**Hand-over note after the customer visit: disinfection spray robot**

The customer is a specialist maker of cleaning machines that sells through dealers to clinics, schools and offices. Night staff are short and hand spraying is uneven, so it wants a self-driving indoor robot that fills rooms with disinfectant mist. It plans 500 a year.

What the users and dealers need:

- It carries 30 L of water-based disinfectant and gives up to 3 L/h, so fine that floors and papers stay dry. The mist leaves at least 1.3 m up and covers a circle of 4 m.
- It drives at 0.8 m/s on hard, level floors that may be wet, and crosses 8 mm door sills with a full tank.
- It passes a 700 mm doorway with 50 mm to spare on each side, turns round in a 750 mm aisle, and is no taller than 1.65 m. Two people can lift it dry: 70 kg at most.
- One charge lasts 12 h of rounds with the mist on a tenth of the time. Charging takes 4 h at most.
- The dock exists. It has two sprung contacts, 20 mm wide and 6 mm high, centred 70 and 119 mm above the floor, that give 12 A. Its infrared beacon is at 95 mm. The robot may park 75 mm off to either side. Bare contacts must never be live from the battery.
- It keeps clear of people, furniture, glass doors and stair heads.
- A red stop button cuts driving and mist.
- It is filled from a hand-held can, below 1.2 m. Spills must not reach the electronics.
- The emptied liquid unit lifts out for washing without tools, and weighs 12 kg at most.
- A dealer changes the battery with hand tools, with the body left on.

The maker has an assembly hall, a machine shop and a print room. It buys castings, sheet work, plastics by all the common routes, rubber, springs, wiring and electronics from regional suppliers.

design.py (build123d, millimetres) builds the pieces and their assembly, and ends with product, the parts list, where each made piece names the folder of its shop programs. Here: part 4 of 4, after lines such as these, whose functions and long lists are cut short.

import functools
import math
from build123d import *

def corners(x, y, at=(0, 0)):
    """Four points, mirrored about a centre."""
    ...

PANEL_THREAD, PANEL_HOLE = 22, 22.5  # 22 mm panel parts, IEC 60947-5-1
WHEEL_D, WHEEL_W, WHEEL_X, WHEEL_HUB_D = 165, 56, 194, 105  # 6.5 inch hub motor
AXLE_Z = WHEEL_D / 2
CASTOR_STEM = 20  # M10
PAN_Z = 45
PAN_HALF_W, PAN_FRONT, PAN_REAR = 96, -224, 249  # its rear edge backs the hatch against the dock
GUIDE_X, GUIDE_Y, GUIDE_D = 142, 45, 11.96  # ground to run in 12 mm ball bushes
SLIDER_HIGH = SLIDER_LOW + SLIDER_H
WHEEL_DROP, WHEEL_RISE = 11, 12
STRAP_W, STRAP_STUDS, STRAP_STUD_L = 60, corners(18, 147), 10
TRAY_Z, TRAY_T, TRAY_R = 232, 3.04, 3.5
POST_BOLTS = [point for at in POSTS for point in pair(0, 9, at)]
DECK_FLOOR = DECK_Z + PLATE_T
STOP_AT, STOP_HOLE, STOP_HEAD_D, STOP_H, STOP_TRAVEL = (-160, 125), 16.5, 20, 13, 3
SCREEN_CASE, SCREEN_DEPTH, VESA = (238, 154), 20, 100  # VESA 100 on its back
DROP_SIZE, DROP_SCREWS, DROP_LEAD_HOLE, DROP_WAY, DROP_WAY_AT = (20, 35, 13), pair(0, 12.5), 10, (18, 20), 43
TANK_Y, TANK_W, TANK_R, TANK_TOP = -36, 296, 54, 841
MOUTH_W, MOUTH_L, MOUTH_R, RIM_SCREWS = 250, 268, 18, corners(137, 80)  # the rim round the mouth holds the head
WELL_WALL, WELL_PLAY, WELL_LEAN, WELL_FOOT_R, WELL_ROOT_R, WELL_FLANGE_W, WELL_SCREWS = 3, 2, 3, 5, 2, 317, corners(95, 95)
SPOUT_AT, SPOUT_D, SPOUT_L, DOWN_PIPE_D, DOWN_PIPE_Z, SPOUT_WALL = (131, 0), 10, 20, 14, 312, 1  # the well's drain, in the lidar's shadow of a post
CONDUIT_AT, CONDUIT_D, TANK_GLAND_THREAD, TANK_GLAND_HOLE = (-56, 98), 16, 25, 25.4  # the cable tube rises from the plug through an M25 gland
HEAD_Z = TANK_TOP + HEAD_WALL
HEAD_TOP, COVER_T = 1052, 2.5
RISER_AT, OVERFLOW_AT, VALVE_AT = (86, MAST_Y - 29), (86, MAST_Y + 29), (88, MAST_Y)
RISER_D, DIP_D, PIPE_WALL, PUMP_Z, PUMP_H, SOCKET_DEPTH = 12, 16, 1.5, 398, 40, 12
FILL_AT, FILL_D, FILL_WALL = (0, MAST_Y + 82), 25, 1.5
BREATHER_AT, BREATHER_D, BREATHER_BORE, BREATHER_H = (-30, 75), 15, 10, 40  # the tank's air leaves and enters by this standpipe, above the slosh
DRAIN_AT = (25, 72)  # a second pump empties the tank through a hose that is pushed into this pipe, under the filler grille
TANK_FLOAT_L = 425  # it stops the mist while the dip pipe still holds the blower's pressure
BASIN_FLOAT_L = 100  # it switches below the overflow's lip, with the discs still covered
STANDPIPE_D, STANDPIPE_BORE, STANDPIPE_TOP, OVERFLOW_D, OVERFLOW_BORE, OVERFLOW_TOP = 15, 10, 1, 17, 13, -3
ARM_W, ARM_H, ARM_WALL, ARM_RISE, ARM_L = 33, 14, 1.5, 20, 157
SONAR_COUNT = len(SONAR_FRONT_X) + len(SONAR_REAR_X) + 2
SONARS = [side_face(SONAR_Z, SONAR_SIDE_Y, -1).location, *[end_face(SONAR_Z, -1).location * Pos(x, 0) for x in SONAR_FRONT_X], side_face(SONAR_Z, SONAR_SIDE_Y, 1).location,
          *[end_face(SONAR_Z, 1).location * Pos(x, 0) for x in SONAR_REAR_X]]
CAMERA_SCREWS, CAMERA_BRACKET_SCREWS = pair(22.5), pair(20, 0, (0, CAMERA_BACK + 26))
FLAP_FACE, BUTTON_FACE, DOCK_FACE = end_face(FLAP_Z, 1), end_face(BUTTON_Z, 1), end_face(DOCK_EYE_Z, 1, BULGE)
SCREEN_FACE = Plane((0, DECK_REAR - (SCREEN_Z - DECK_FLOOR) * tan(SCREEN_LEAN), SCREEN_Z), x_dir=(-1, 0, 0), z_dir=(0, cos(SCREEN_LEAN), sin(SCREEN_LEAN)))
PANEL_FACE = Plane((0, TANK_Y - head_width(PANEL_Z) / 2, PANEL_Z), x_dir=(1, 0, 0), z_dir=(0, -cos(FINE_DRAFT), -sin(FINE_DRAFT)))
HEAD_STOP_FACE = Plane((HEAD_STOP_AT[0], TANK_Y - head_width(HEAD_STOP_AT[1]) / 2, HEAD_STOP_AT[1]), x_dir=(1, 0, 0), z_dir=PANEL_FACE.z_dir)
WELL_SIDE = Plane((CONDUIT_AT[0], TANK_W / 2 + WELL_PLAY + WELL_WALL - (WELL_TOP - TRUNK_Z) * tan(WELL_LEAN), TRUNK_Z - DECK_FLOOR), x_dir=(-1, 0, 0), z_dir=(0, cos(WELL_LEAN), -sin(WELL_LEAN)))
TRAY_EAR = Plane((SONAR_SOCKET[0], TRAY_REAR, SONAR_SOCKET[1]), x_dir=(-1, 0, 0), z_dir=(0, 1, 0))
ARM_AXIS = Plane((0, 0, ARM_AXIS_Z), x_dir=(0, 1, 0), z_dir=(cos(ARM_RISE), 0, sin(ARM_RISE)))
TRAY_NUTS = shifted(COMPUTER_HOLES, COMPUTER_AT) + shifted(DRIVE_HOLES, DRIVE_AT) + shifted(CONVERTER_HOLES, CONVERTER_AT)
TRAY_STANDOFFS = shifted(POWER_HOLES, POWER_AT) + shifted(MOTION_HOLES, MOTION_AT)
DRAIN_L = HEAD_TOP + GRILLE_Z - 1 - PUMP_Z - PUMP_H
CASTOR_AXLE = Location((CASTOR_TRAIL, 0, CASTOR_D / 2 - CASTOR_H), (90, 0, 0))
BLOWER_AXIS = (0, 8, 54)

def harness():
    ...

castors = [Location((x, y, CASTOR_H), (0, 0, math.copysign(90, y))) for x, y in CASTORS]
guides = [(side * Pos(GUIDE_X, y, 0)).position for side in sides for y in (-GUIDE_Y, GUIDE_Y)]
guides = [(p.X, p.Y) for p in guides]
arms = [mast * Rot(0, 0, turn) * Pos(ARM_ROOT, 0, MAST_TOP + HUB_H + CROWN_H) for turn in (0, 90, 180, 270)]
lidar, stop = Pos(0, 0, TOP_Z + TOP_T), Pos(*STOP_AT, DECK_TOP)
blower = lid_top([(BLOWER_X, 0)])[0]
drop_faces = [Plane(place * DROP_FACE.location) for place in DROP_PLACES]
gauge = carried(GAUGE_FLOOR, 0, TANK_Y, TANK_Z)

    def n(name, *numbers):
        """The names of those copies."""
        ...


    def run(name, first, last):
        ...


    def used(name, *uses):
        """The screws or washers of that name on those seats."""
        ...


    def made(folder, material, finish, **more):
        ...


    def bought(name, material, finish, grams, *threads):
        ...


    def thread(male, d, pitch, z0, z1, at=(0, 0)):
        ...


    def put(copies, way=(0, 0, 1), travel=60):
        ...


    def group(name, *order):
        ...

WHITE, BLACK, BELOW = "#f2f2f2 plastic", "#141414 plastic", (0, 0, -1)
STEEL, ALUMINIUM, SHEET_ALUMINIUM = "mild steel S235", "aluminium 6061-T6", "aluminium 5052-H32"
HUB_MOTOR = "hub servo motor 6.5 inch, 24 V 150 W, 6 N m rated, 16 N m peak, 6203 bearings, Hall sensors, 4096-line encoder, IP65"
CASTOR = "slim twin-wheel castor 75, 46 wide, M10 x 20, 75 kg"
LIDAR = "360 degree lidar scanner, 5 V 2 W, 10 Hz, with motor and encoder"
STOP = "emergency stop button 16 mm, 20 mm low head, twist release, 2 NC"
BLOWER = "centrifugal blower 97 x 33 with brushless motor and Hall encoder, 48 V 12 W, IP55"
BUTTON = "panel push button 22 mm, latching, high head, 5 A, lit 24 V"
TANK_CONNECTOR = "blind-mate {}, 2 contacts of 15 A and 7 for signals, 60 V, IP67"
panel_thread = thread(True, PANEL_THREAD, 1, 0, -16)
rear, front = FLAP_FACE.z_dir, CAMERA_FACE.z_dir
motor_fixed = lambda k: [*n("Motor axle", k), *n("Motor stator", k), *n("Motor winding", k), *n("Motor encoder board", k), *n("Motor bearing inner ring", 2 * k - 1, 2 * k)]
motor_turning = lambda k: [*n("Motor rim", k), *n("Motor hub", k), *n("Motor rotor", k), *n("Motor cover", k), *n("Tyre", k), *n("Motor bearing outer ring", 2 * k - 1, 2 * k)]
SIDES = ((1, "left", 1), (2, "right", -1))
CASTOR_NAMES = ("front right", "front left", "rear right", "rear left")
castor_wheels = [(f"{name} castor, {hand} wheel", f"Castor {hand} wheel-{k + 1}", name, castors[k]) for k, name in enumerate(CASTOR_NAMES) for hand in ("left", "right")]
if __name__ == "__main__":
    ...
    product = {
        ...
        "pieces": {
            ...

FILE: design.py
            "Head floor": made("head_floor", "ABS", BLACK),
            "Basin gasket": made("basin_gasket", "foam", "black foam"),
            "Basin lid": made("basin_lid", "ABS", "light grey plastic"),
            "Seal ring": made("seal_ring", "ABS", WHITE),
            "Box seal": made("box_seal", "foam", "black foam"),
            "Drain pipe": made("drain_pipe", "ABS", "light grey plastic"),
            "Riser pipe": made("riser_pipe", "ABS", "light grey plastic"),
            "Dip pipe": made("dip_pipe", "ABS", "light grey plastic"),
            "Filler pipe": made("filler_pipe", "ABS", "light grey plastic"),
            "Pillar": made("pillar", ALUMINIUM, "anodised aluminium"),
            "Head shell": made("head_shell", "ABS", WHITE),
            "Vent band": made("vent_band", "ABS", "#2a2a2c plastic"),
            "Top ring": made("top_ring", "ABS", WHITE),
            "Top cover": made("top_cover", "ABS", BLACK),
            "Filler grille": made("filler_grille", "ABS", "#2a2a2c plastic"),
            "Panel tape": made("panel_tape", "foam", "black foam"),  # adhesive on both sides
            "Front panel": made("front_panel", "acrylic", BLACK),
            "Mast": made("mast", "ABS", WHITE),
            "Collar": made("collar", "ABS", BLACK),
            "Hub cone": made("hub_cone", "ABS", WHITE),
            "Hub cap": made("hub_cap", "ABS", WHITE),
            "Nozzle arm": made("nozzle_arm", "ABS", WHITE, inside="#303030 plastic"),
            "Power board": made("power_board", "FR4", "green plastic"),
            "Motion board": made("motion_board", "FR4", "green plastic"),
            "Mist board": made("mist_board", "FR4", "green plastic"),
            "Motor axle": bought(HUB_MOTOR, "steel", "blackened steel", 190),
            "Motor stator": bought(HUB_MOTOR, "electrical steel", "steel", 680),
            "Motor winding": bought(HUB_MOTOR, "copper", "copper", 380),
            "Motor encoder board": bought(HUB_MOTOR, "FR4", "green plastic", 15),
            "Motor bearing inner ring": bought(HUB_MOTOR, "bearing steel", "steel", 22),
            "Motor bearing outer ring": bought(HUB_MOTOR, "bearing steel", "steel", 43),
            "Motor rotor": bought(HUB_MOTOR, "steel with magnets", "nickel", 410),
            "Motor rim": bought(HUB_MOTOR, "aluminium", "#202020 paint", 300),
            "Motor hub": bought(HUB_MOTOR, "aluminium", "aluminium", 190),
            "Motor cover": bought(HUB_MOTOR, "aluminium", "#202020 paint", 160),
            "Tyre": bought(HUB_MOTOR, "rubber", "black rubber", 540),
            "Castor stem": bought(CASTOR, "zinc steel", "zinc steel", 38, thread(True, 10, 1.5, 0, CASTOR_STEM)),
            "Castor hood": bought(CASTOR, "pa6", "black plastic", 75),
            "Castor left wheel": bought(CASTOR, "pa6", "black plastic", 45),
            "Castor right wheel": bought(CASTOR, "pa6", "black plastic", 45),
            "Bush": bought("linear ball bush 12 x 21 x 30, standard, 410 N", "bearing steel", "ground steel", 32),
            "Battery": bought("lithium iron phosphate battery 25.6 V 40 Ah, 1024 Wh, with protection board, thermistor and a charge counter on CAN", "ABS", "#2d5fa8 plastic", 9000),
            "Navigation computer": bought("fanless navigation computer 12 V 15 W", "aluminium", "black paint", 620),
            "Servo drive": bought("two-channel hub servo drive 24 V, 2 x 15 A, 30 A peak, CAN, with an enable input, shorts the phases when that or its supply is cut", "aluminium", "#30343a paint", 430),
            "Logic converter": bought("DC converter 24 V to 12 V 5 A, potted", "aluminium", "aluminium", 240),
            "Atomiser converter": bought("DC converter 24 V to 48 V 6 A, potted, cooled through its base", "aluminium", "aluminium", 340),
            "Lidar base": bought(LIDAR, "PC", BLACK, 60),
            "Lidar head": bought(LIDAR, "PC", BLACK, 50),
            "Depth camera": bought("stereo depth camera, USB, 5 V 2 W", "aluminium", "#30343a paint", 75, *[thread(False, 3, 0.5, 0, 5, point) for point in CAMERA_SCREWS]),
            "Sonar": bought("snap-in ultrasonic sensor 25 mm, RS485, 5 V", "PBT", BLACK, 12),
            "Sonar socket": bought("M12 panel socket, 4 pins", "nickel brass", "nickel", 12, thread(True, 12, 1.5, 0, -11)),
            "Drop sensor": bought("time-of-flight range sensor, 100 Hz, RS485, 5 V", "ABS", BLACK, 10, *[thread(False, 3, 0.5, 0, 5, point) for point in DROP_SCREWS]),
            "Dock receiver": bought("twin infrared dock receiver 5 V", "ABS", BLACK, 7),
            "Main fuse": bought("panel fuse holder 22 mm with 10 x 38 cartridge, 32 A, 48 V DC", "pa6", "black plastic", 38, panel_thread),
            "Battery isolator": bought("rotary battery isolator switch 22 mm, 48 V 40 A", "pa6", "red plastic", 35, panel_thread),
            "Service socket": bought("USB panel socket 22 mm", "pa6", "black plastic", 18, panel_thread),
            "Charger socket": bought("keyed panel socket 22 mm, 2 shrouded female contacts, 15 A", "pa6", "black plastic", 22, panel_thread),
            "Power button body": bought(BUTTON, "stainless steel 304", "stainless steel", 28.8, panel_thread),
            "Power button cap": bought(BUTTON, "stainless steel 304", "stainless steel", 11),
            "Power button nut": bought(BUTTON, "nickel brass", "nickel", 5, thread(False, PANEL_THREAD, 1, -2, -5)),
            "Panel nut": bought("panel nut M22 x 1", "nickel brass", "nickel", 5, thread(False, PANEL_THREAD, 1, 0, 3)),
            "Touch screen": bought("10.1 inch touch screen computer 1280 x 800, 12 V 8 W", "glass and aluminium", "#1d2330 plastic", 850,
                                   *[thread(False, 4, 0.7, -SCREEN_DEPTH, 7 - SCREEN_DEPTH, point) for point in corners(VESA / 2, VESA / 2)]),
            "Router": bought("4G and Wi-Fi router with aerials, 12 V 4 W", "ABS", BLACK, 190),
            "Speaker": bought("enclosed voice loudspeaker 52 x 52 x 34, 8 ohm, 5 W", "ABS", BLACK, 120),
            "Emergency stop button body": bought(STOP, "pa6", "black plastic", 9, thread(True, 16, 1, -0.5, -11)),
            "Emergency stop button head": bought(STOP, "pa6", "red plastic", 3),
            "Emergency stop button nut": bought(STOP, "pa6", "grey plastic", 1.5, thread(False, 16, 1, 0, 4)),
            "Atomiser": bought("ultrasonic atomiser, ten 20 mm discs, 1.7 MHz, 48 V 240 W, 3 L/h, with dry-run cut-out", "stainless steel 316", "stainless steel", 1100),
            "Blower case": bought(BLOWER, "pbt", BLACK, 130),
            "Blower impeller": bought(BLOWER, "pbt", "dark grey plastic", 55),
            "Pump": bought("submersible brushless pump with strainer and 12 mm push-in outlet, magnetically coupled, 48 V 5 W", "ABS", BLACK, 90),
            "Drain valve": bought("solenoid drain valve, open without power, EPDM seat, 48 V 3 W, IP68", "PP", "light grey plastic", 35, thread(True, 10, 1.5, 0, 9)),
            "Tank float switch": bought(f"float switch with {TANK_FLOAT_L} mm stem", "PP", "light grey plastic", 35, thread(True, 10, 1.5, 0, 10)),
            "Full float switch": bought("float switch with 54 mm stem", "PP", "light grey plastic", 9, thread(True, 10, 1.5, 0, 10)),
            "Basin float switch": bought(f"float switch with {BASIN_FLOAT_L} mm stem", "PP", "light grey plastic", 12, thread(True, 10, 1.5, 0, 10)),
            "Bulkhead nut": bought("PP nut M10 with sealing lip", "PP", "light grey plastic", 0.5, thread(False, 10, 1.5, 0, 4)),
            "Touch keys": bought("self-adhesive touch key module, four keys, 3.3 V", "FR4", "green plastic", 14),
            "Floor grommet": bought("push-in grommet with snap lip, 20 mm hole, 15.5 mm bore, 3 mm panel", "rubber EPDM", "black rubber", 1.6),
            "Cover grommet": bought("push-in grommet with snap lip, 16 mm hole, 11.5 mm bore, 2.5 mm panel", "rubber EPDM", "black rubber", 1.1),
            "Tank socket": bought(TANK_CONNECTOR.format("socket with floating insert and flange gasket"), "PBT", BLACK, 45),
            "Tank plug": bought(TANK_CONNECTOR.format("plug"), "ABS", BLACK, 18),
            "Tank gland": bought("cable gland M25 x 1.5 with long thread and EPDM seals, 13 to 18 mm, IP68", "PP", "light grey plastic", 19, thread(True, TANK_GLAND_THREAD, 1.5, 0, -15)),
            "Tank gland nut": bought("cable gland locknut M25 x 1.5, PP", "PP", "light grey plastic", 2.5, thread(False, TANK_GLAND_THREAD, 1.5, 0, 6)),
            "Sealing washer": bought("sealing washer M4, 4.3 x 10 x 1, with bonded EPDM face", "stainless steel 316", "stainless steel", 0.4),
            "Gland nut": bought("cable gland locknut M12 x 1.5, nylon", "pa6", "light grey plastic", 1, thread(False, 12, 1.5, 0, 5)),
            "Rim nut": bought("blind rivet nut M4, flat head, sheet 4.5-6.5, stainless", "stainless steel 316", "stainless steel", 1.7, thread(False, 4, 0.7, -7, -12)),
            "Ring lug": bought("crimp ring terminal M4, blue, 1.5-2.5 mm2", "copper", "tin", 0.8),
            "Cable gland": {"bought": "GLAND M12"},
            "Mast seal": {"bought": "ORING 70x3.5", "material": "rubber EPDM"},
            "Flap magnet": {"bought": "MAGNET 8x3"},
            # Machine screws without a nylon-insert nut go in with medium threadlocker, of a kind that doesn't craze ABS
            "Frame screw": {"bought": "ISO7380 M6x16"},
            "Post screw": {"bought": "ISO7380 M6x12"},
            "Post washer": {"bought": "ISO7089 M6"},
            "Top screw": {"bought": "ISO10642 M6x16"},
            "Post bolt": {"bought": "ISO4762 M6x60"},
            "Clamp screw": {"bought": "ISO4762 M6x20"},
            "Unit screw": {"bought": "ISO7380 M4x8", "finish": "stainless steel"},
            "Stand screw": {"bought": "ISO7380 M4x10", "finish": "stainless steel"},
            "Socket screw": {"bought": "ISO7380 M4x12", "finish": "stainless steel"},
            "Rim screw": {"bought": "ISO7380 M4x20", "finish": "stainless steel"},
            "Washer": {"bought": "ISO7089 M4", "finish": "stainless steel"},
            "Cover screw": {"bought": "ISO10642 M4x12", "finish": "stainless steel"},
            "Board screw": {"bought": "ISO7045 M3x6"},
            "Head screw": {"bought": "TAPPING 3.5x13", "finish": "stainless steel"},
            "Mist board screw": {"bought": "TAPPING 2.9x9.5", "finish": "stainless steel"},
            "Window screw": {"bought": "TAPPING 2.2x6.5", "finish": "stainless steel"},
            "Castor nut": {"bought": "ISO7040 M10"},
            "Strip nut": {"bought": "ISO10511 M4"},
            "Thin nut": {"bought": "ISO4035 M4", "finish": "nickel"},
            "Strip stud": {"bought": "STUD M4x16", "finish": "nickel"},
            "Tray nut": {"bought": "CLINCH M4"},
            "Post nut": {"bought": "CLINCH M6"},
            "Strap stud": {"bought": "STUD M4x10"},
            "Strap nut": {"bought": "ISO10511 M4"},
            "Standoff": {"bought": "STANDOFF M3x10"},
        },
        "bodies": {
            "frame": ["Chassis pan-1"],
            **{f"{side} slider": [*n("Slider", k), *n("Axle cap", k), *n("Clamp screw", 2 * k - 1, 2 * k), *n("Bush", 2 * k - 1, 2 * k, 2 * k + 3, 2 * k + 4), *n("Buffer", 2 * k + 3, 2 * k + 4),
                                  *n("Stop sleeve", 2 * k - 1, 2 * k), *motor_fixed(k)] for k, side, way in SIDES},
            **{f"{side} wheel": motor_turning(k) for k, side, way in SIDES},
            **{f"{name} castor": n("Castor hood", k) for k, name in enumerate(CASTOR_NAMES, 1)},
            **{body: [copy] for body, copy, name, place in castor_wheels},
            "lidar head": ["Lidar head-1"],
            "impeller": ["Blower impeller-1"],
            "stop button": ["Emergency stop button head-1"],
            "head stop button": ["Emergency stop button head-2"],
            "power button": ["Power button cap-1"],
        },
        "joins": [
            *[[f"Bush-{b}", f"Slider-{k}", "glue"] for k in (1, 2) for b in (2 * k - 1, 2 * k, 2 * k + 3, 2 * k + 4)],  # retaining compound
            *[[copy, "Board tray-1", "press"] for copy in run("Tray nut", 1, len(TRAY_NUTS)) + run("Standoff", 1, len(TRAY_STANDOFFS))],
            *[[copy, "Top plate-1", "press"] for copy in run("Post nut", 1, len(POST_BOLTS))],
            *[[copy, "Battery cradle-1", "press"] for copy in run("Strap stud", 1, len(STRAP_STUDS))],
            *[[copy, "Tank-1", "crimp"] for copy in run("Rim nut", 1, len(RIM_SCREWS))],  # set with a riveter
            *[[f"Strip stud-{k}", f"Charging strip-{(k + 1) // 2}", "press"] for k in (1, 2, 3, 4)],
            *[[copy, "Base shell-1", "snap"] for copy in run("Sonar", 1, SONAR_COUNT)],
            ["Floor grommet-1", "Head floor-1", "snap"],
            ["Cover grommet-1", "Top cover-1", "snap"],
            *[[upper, lower, "rests"] for k in (1, 2, 3, 4) for upper, lower in ((f"Stop sleeve-{k}", f"Buffer-{k + 4}"), (f"Buffer-{k + 4}", f"Bush-{k + 4}"))],
            *[[copy, "Chassis pan-1", "glue"] for copy in run("Buffer", 1, 4)],
            ["Battery pad-1", "Battery strap-1", "glue"],  # self-adhesive
            ["Camera window-1", "Base shell-1", "glue"],  # transfer tape
            ["Port box-1", "Hatch-1", "glue"],
            *[[copy, "Hatch-1", "glue"] for copy in n("Hatch rib", 1, 2)],
            ["Dock receiver-1", "Hatch-1", "glue"],  # transfer tape
            *[[f"Flap magnet-{k}", "Port box-1", "glue"] for k in (1, 2)],
            *[[f"Flap magnet-{k}", "Service flap-1", "glue"] for k in (3, 4)],
            *[[f"Flap magnet-{k + 2}", f"Flap magnet-{k}", "magnet"] for k in (1, 2)],
            ["Tank mat-1", "Tank well-1", "rests"],
            ["Tank-1", "Tank mat-1", "rests"],
            ["Well spout-1", "Tank well-1", "glue"],
            ["Down pipe-1", "Top plate-1", "glue"],
            ["Tank gland-1", "Cable tube-1", "press"],  # its cap nut squeezes the seal round the tube
            ["Tank plug-1", "Cable tube-1", "glue"],
            ["Tank gasket-1", "Head floor-1", "glue"],  # self-adhesive
            ["Box seal-1", "Head floor-1", "press"],
            ["Riser pipe-1", "Head floor-1", "glue"],  # ABS pieces are solvent welded
            ["Filler pipe-1", "Head floor-1", "glue"],
            ["Dip pipe-1", "Head floor-1", "glue"],
            ["Drain pipe-1", "Head floor-1", "glue"],
            ["Seal ring-1", "Basin lid-1", "glue"],
            ["Pump-1", "Riser pipe-1", "press"],  # the collet of its push-in outlet, which a finger releases
            ["Pump-2", "Drain pipe-1", "press"],
            ["Vent band-1", "Head shell-1", "glue"],
            ["Top ring-1", "Vent band-1", "glue"],
            ["Panel tape-1", "Head shell-1", "glue"],
            ["Front panel-1", "Panel tape-1", "glue"],
            ["Touch keys-1", "Head shell-1", "glue"],  # self-adhesive
            ["Filler grille-1", "Top cover-1", "rests"],
            ["Mast-1", "Basin lid-1", "rests"],  # on its cup's floor, gripped by its two O-rings; it pulls out with the crown
            *[[seal, seat, "rests"] for seal, seat in (("Mast seal-1", "Basin lid-1"), ("Mast seal-2", "Top cover-1"))],  # on the floors of their grooves, which the seal ring and the collar close
            ["Collar-1", "Top cover-1", "glue"],
            ["Hub cone-1", "Mast-1", "glue"],
            ["Hub cap-1", "Hub cone-1", "glue"],
            *[[copy, "Hub cap-1", "glue"] for copy in run("Nozzle arm", 1, 4)],
        ],
        "joints": [
            *[{"name": f"{side} suspension", "type": "slide", "on": "frame", "moves": f"{side} slider", "at": [way * GUIDE_X, 0, AXLE_Z], "axis": [0, 0, 1], "range": [-WHEEL_DROP, WHEEL_RISE]} for k, side, way in SIDES],  # a wheel drops only over a dip, or when the robot is lifted
            *[{"name": f"{side} wheel", "type": "hinge", "on": f"{side} slider", "moves": f"{side} wheel", "at": [way * WHEEL_X, 0, AXLE_Z], "axis": [1, 0, 0]} for k, side, way in SIDES],
            *[{"name": f"{name} swivel", "type": "hinge", "on": "frame", "moves": f"{name} castor", "at": place.position, "axis": [0, 0, 1]} for name, place in zip(CASTOR_NAMES, castors)],
            *[{"name": body, "type": "hinge", "on": f"{name} castor", "moves": body, "at": (place * CASTOR_AXLE).position, "axis": [1, 0, 0]} for body, copy, name, place in castor_wheels],
            {"name": "lidar", "type": "hinge", "on": "frame", "moves": "lidar head", "at": lidar.position, "axis": [0, 0, 1]},
            {"name": "blower", "type": "hinge", "on": "frame", "moves": "impeller", "at": (blower * Pos(BLOWER_AXIS)).position, "axis": [1, 0, 0]},
            {"name": "emergency stop", "type": "slide", "on": "frame", "moves": "stop button", "at": stop.position, "axis": [0, 0, -1], "range": [0, STOP_TRAVEL]},  # it latches, and a twist lets it go
            {"name": "head emergency stop", "type": "slide", "on": "frame", "moves": "head stop button", "at": HEAD_STOP_FACE.origin, "axis": -HEAD_STOP_FACE.z_dir, "range": [0, STOP_TRAVEL]},
            {"name": "power button", "type": "slide", "on": "frame", "moves": "power button", "at": BUTTON_FACE.origin, "axis": -rear, "range": [0, 3]},
        ],
        "stops": [stop_at for k, side, way in SIDES for stop_at in (
            {"joint": f"{side} suspension", "at": -WHEEL_DROP, "between": [f"Bush-{2 * k}", f"Buffer-{2 * k}"]},
            {"joint": f"{side} suspension", "at": WHEEL_RISE, "between": [f"Stop sleeve-{2 * k}", "Board tray-1"]})],
        "springs": [{"copy": f"Wheel spring-{k + 1}", "from": [f"{SIDES[k // 2][1]} slider", [*point, AXLE_Z + SLIDER_HIGH]], "to": ["frame", [*point, TRAY_Z]]} for k, point in enumerate(guides)],
        "drives": [
            *[{"joint": f"{side} wheel", "by": [f"Motor stator-{k}", f"Motor rotor-{k}"], "rated": 6, "peak": 16, "speed": 556, "brake": False} for k, side, way in SIDES],  # 0.8 m/s
            {"joint": "lidar", "by": ["Lidar base-1", "Lidar head-1"], "rated": 0.005, "peak": 0.015, "speed": 3600, "brake": False},
            {"joint": "blower", "by": ["Blower case-1", "Blower impeller-1"], "rated": 0.02, "peak": 0.05, "speed": 21000, "brake": False},
        ],
        "rolls": {"along": [0, -1, 0], "wheels": [*[[f"{side} wheel", f"Tyre-{k}"] for k, side, way in SIDES], *[[body, copy] for body, copy, name, place in castor_wheels]]},
        "tools": [{"on": "Tank-1", "at": [0, TANK_Y, 575], "payload_kg": 30}],
        "carries": [{"on": ["Tank-1"], "newtons": 300}],
        # Rails
        #   25.6 V, 27 A: battery, 32 A main fuse, isolator, power board (XT60, 6 mm2).
        #   Charge, 12 A, through one 15 A fuse: from the strips or the charger socket, each by an ideal diode, so that the battery makes neither live.
        #   Relay K3 (16 A) lies between the strips and their diode. The motion board closes it when the dock's voltage lies on the strips, and opens it when the charging current ends.
        #   25.6 V drive, 13 A rated, 25 A peak: 25 A fuse, stop relay K1 (30 A) with precharge, servo drive (XT60, 4 mm2).
        #   25.6 V mist, 11 A: 15 A fuse, stop relay K2 (16 A) with precharge, atomiser converter (XT30, 2.5 mm2).
        #   25.6 V logic, 2.6 A: 5 A fuse, power button, relay coils and logic converter.
        #   12 V, 5 A: logic converter, to computer, screen and motion board. 5 V, 1 A and 3.3 V: regulators on the motion board.
        #   48 V, 5.5 A: atomiser converter, tank socket and plug, mist board with its 7.5 A, 58 V fuse (XT30, 1.5 mm2). 3.3 V: regulator on the mist board.
        # Drivers and inputs
        #   Hub motors, their Hall sensors and encoders: a channel of the servo drive each, by the black leads through the axles. They brake electrically.
        #   Stop buttons, in series: yellow leads. One contact of each opens the coils of K1 and K2, which cuts drive and mist; the other opens the servo drive's enable input.
        #   The head's two loops run on through the mist board, the tank plug, the violet mist lead, the motion board and the grey control lead to the power board.
        #   The motion board reads the drive rail behind K1, and so finds a welded contact. There is no holding brake.
        #   Lidar, depth camera and service socket: USB ports of the computer. Screen: blue Ethernet lead; router and speaker hang on the screen.
        #   Sonars, drop sensors (RS485) and dock receiver: grey leads to the motion board. Servo drive, battery and mist board: its violet CAN leads.
        #   Atomiser, blower, both pumps and drain valve: transistors on the mist board, black leads. Floats and touch keys: its inputs, grey leads.
        #   The full float sounds the speaker at 30 L. The drain pump runs only while its key on the screen is held.
        "cables": harness(),
        "order": [
            put("Chassis pan-1"),
            put(run("Guide post", 1, 4) + run("Upright", 1, 4) + ["Battery stop-1"]),
            put(run("Frame screw", 1, 4) + run("Post washer", 1, 4), BELOW, 30),
            put(run("Post screw", 1, 4), BELOW, 30),  # these are tightened once the sliders run freely
            put(used("Unit screw", "battery stop"), travel=20),
            *[put([f"Castor stem-{k}", f"Castor hood-{k}", f"Castor left wheel-{k}", f"Castor right wheel-{k}"], BELOW) for k in (1, 2, 3, 4)],
            put(run("Castor nut", 1, 4)),
            put(run("Buffer", 1, 4), travel=200),
            *[step for k, side, way in SIDES for step in (
                group(f"{side} drive", put(f"Slider-{k}"), put(n("Bush", 2 * k - 1, 2 * k), BELOW, 40), put(n("Bush", 2 * k + 3, 2 * k + 4), travel=40), put(motor_fixed(k) + motor_turning(k), (way, 0, 0)),
                      put(f"Axle cap-{k}", BELOW, 30), put(n("Clamp screw", 2 * k - 1, 2 * k), BELOW, 30)),
                put(f"@{side} drive", travel=200))],
            put(run("Buffer", 5, 8), travel=140),
            put(run("Stop sleeve", 1, 4), travel=140),
            put(run("Wheel spring", 1, 4), travel=140),
            group("electronics", put("Board tray-1"), put(run("Tray nut", 1, 10) + run("Standoff", 1, 10), BELOW, 20), put(n("Cable gland", 1, 2), travel=20), put(n("Gland nut", 1, 2), BELOW, 20),
                  put("Sonar socket-1", TRAY_EAR.z_dir, 20), put("Gland nut-9", -TRAY_EAR.z_dir, 20),
                  put(["Navigation computer-1", "Servo drive-1", "Logic converter-1", "Power board-1", "Motion board-1"]), put(used("Unit screw", "tray") + used("Board screw", "tray"), travel=20)),
            put("@electronics", travel=130),
            put(run("Post washer", 5, 8), travel=20),
            put(run("Post screw", 5, 8), travel=30),
            group("top plate", put("Top plate-1"), put(run("Post nut", 1, 8), BELOW, 20), put(["Camera bracket-1", *n("Hatch stay", 1, 2)], BELOW),
                  put(used("Unit screw", "camera") + used("Stand screw", "stays"), BELOW, 20), put("Depth camera-1", (0, -1, 0)),
                  put(used("Board screw", "camera"), (0, 1, 0), 20), put(["Lidar base-1", "Lidar head-1"]), put([*used("Unit screw", "lidar"), "Down pipe-1"], travel=40)),
            put("@top plate", travel=130),
            put(run("Top screw", 1, 4), travel=30),
            group("base shell", put("Base shell-1"), *[put(f"Sonar-{k}", Plane(place).z_dir, 30) for k, place in enumerate(SONARS, 1)], put("Camera window-1", front, 20)),
            put("@base shell", travel=350),
            put(used("Washer", "shell"), travel=20),
            put(used("Unit screw", "shell"), travel=20),
            group("battery", put("Battery cradle-1"), put(run("Strap stud", 1, 4), BELOW, 20), put("Battery-1"),
                  group("strap", put("Battery strap-1"), put("Battery pad-1", BELOW, 180)), put("@strap", travel=200), put(run("Strap nut", 1, 4), travel=20)),
            put("@battery", (0, 1, 0), 430),
            put(used("Washer", "cradle"), travel=20),
            put(used("Unit screw", "cradle"), travel=20),
            group("hatch", put("Hatch-1"), put(["Port box-1", *n("Hatch rib", 1, 2), "Dock receiver-1"], -rear),
                  put(["Main fuse-1", "Battery isolator-1", "Service socket-1", "Charger socket-1"], rear), put(["Power button body-1", "Power button cap-1"], rear), put([*run("Panel nut", 1, 4), "Power button nut-1"], -rear, 40),
                  *[step for k in (1, 2) for step in (group(f"strip {k}", put(f"Charging strip-{k}"), put(n("Strip stud", 2 * k - 1, 2 * k), rear, 20)), put(f"@strip {k}", rear, 30))],
                  *[put(copies, -rear, 20) for copies in (used("Washer", "strips"), run("Thin nut", 1, 4), n("Ring lug", 1, 2), run("Strip nut", 1, 4))], put(n("Flap magnet", 1, 2), rear, 20)),
            {"put": ["@hatch"], "turn": {"at": [0, PAN_REAR, PAN_Z], "axis": [1, 0, 0], "angle": -8}, "path": [[0, 1, 5], [0, 90, 0]]},
            put(used("Unit screw", "hatch"), rear, 20),
            group("flap", put("Service flap-1"), put(n("Flap magnet", 3, 4), -rear, 20)),
            put("@flap", rear, 20),
            put(run("Deck post", 1, 5)),
            put("Deck plate-1"),
            put(run("Post bolt", 1, 8), travel=80),
            *[step for k, face in enumerate(drop_faces, 1) for step in (
                group(f"drop {k}", put(f"Drop bracket-{k}"), put(f"Drop sensor-{k}", face.z_dir, 20), put(used("Board screw", f"drop {k}"), -face.z_dir, 10)), put(f"@drop {k}"))],
            put(["Screen stand-1", "Screen stand-2", "Router-1", "Speaker-1", "Atomiser converter-1"]),  # the converter lies on heat paste
            put(used("Washer", "stands", "deck"), travel=20),
            put(used("Stand screw", "stands") + used("Unit screw", "deck") + used("Board screw", "speaker"), travel=20),
            put("Touch screen-1", SCREEN_FACE.z_dir),
            put(used("Stand screw", "screen"), -SCREEN_FACE.z_dir, 20),
            group("deck shell", put("Deck shell-1"), put(["Emergency stop button body-1", "Emergency stop button head-1"]), put("Emergency stop button nut-1", BELOW, 40)),
            {"put": ["@deck shell"], "path": [[0, 5, 1], [0, 0, 200]]},
            group("well", put("Tank well-1"), put("Well spout-1", BELOW, 20), put(n("Cable gland", 3, 4), -WELL_SIDE.z_dir, 20), put(n("Gland nut", 3, 4), WELL_SIDE.z_dir, 20)),
            put("@well", travel=200),

            put("Tank socket-1", travel=200),
            put(run("Sealing washer", 1, 6), travel=20),
            put(used("Unit screw", "well") + n("Socket screw", 1, 2), travel=20),
            put("Tank mat-1", travel=200),
            group("tank", put("Tank-1"), put(run("Rim nut", 1, 4), travel=20), put("Window gasket-1", gauge.z_dir, 20), put("Level window-1", gauge.z_dir, 20), put(run("Window screw", 1, 6), -gauge.z_dir, 20),
                  put("Tank gland-1", BELOW, 100), put("Tank gland nut-1", travel=400), put("Cable tube-1", travel=450), put("Tank plug-1", BELOW, 60)),
            put("@tank", travel=200),
            group("head", put("Head floor-1"), put(run("Cable gland", 5, 7), travel=20), put(run("Gland nut", 5, 7), BELOW, 80),
                  put(["Tank gasket-1", "Drain valve-1", "Tank float switch-1", "Full float switch-1", "Riser pipe-1", "Dip pipe-1"], BELOW, 80), put("Drain pipe-1", BELOW, 220), put(n("Pump", 1, 2), BELOW, 30),
                  put([*run("Bulkhead nut", 1, 3), "Atomiser-1", "Floor grommet-1", "Basin gasket-1", "Mist board-1", "Filler pipe-1", *run("Pillar", 1, 4)], travel=80),
                  put(n("Head screw", 1, 2) + run("Mist board screw", 1, 4), travel=20), put(used("Washer", "pillars"), BELOW, 20), put(used("Stand screw", "pillars"), BELOW, 20),
                  group("lid", put("Basin lid-1"), put("Basin float switch-1", BELOW, 120), put(["Bulkhead nut-4", "Cable gland-8", "Mast seal-1"], travel=20), put("Seal ring-1", travel=20),
                        put("Gland nut-8", BELOW, 80), put(["Blower case-1", "Blower impeller-1"]), put(n("Head screw", 3, 4), travel=20)),
                  put("@lid", travel=250), put(run("Head screw", 5, 8), travel=20)),
            put("@head", travel=470),
            put(used("Washer", "rim"), travel=20),
            put(run("Rim screw", 1, 4), travel=20),
            put("Box seal-1", travel=20),
            group("hood", put("Head shell-1"), put(["Emergency stop button body-2", "Emergency stop button head-2"], HEAD_STOP_FACE.z_dir),
                  put("Emergency stop button nut-2", -HEAD_STOP_FACE.z_dir, 40), put("Vent band-1"), put("Top ring-1"), put("Panel tape-1", PANEL_FACE.z_dir, 20),
                  put("Front panel-1", PANEL_FACE.z_dir, 20), put("Touch keys-1", -PANEL_FACE.z_dir, 20)),
            put("@hood", travel=220),
            group("cover", put("Top cover-1"), put(["Mast seal-2", "Cover grommet-1"], travel=20), put(["Filler grille-1", "Collar-1"], travel=20)),
            put("@cover", travel=40),
            put(run("Cover screw", 1, 4), travel=20),
            group("mast", put("Mast-1"), put("Hub cone-1", travel=30), put("Hub cap-1", travel=30), put(run("Nozzle arm", 1, 4), travel=30)),
            put("@mast", travel=170),
        ],
        "show": [
            {"move": {"lidar": 720, "blower": 1440, "front left swivel": 180, "front right swivel": -180}, "seconds": 1.2},
            {"move": {"roll": 900, "lidar": 2880, "blower": 5760}, "seconds": 3, "steady": True},
            {"move": {"left suspension": WHEEL_RISE, "right suspension": WHEEL_RISE, "roll": 1050, "lidar": 3240, "blower": 6480}, "seconds": 0.6, "steady": True},
            {"move": {"left suspension": 0, "right suspension": 0, "roll": 1300, "lidar": 3960, "blower": 7920}, "seconds": 1.2},
        ],
        "spec": {"size": [510, 507, 1470], "grams": 55000, "volts": 25.6, "watts": 83, "run_hours": 12, "flows": [
            {"of": "water", "bar": 0, "in": [FILL_AT[0], TANK_Y + FILL_AT[1], HEAD_TOP - 3], "out": [FILL_AT[0], TANK_Y + FILL_AT[1], TANK_TOP + 1], "bore": 15},  # filling
            {"of": "air", "bar": 0, "in": [BREATHER_AT[0], TANK_Y + BREATHER_AT[1], TANK_TOP + 1], "out": [BREATHER_AT[0], TANK_Y + BREATHER_AT[1], HEAD_Z + BREATHER_H - 1], "bore": 8},  # the tank's breather
            {"of": "water", "bar": 0.1, "in": [RISER_AT[0], TANK_Y + RISER_AT[1], PUMP_Z + PUMP_H], "out": [RISER_AT[0], TANK_Y + RISER_AT[1], TANK_TOP - 1], "bore": 5},  # pump to basin
            {"of": "water", "bar": 0, "in": [OVERFLOW_AT[0], TANK_Y + OVERFLOW_AT[1], TANK_TOP + OVERFLOW_TOP - 2], "out": [OVERFLOW_AT[0], TANK_Y + OVERFLOW_AT[1], PUMP_Z + 2], "bore": 10},  # overflow
            {"of": "water", "bar": 0.1, "in": [DRAIN_AT[0], TANK_Y + DRAIN_AT[1], PUMP_Z + PUMP_H], "out": [DRAIN_AT[0], TANK_Y + DRAIN_AT[1], PUMP_Z + PUMP_H + DRAIN_L - 2], "bore": 5},  # emptying
            {"of": "water", "bar": 0, "in": [*SPOUT_AT, DECK_FLOOR + WELL_WALL - 1], "out": [*SPOUT_AT, DOWN_PIPE_Z + 2], "bore": 7},  # the well's drain
            *[{"of": "air", "bar": 0.003, "in": (blower * Pos(0, 0, 5)).position, "out": (place * ARM_AXIS.offset(ARM_L - 3).location).position, "bore": 6} for place in arms]]},  # blower to nozzles
    }
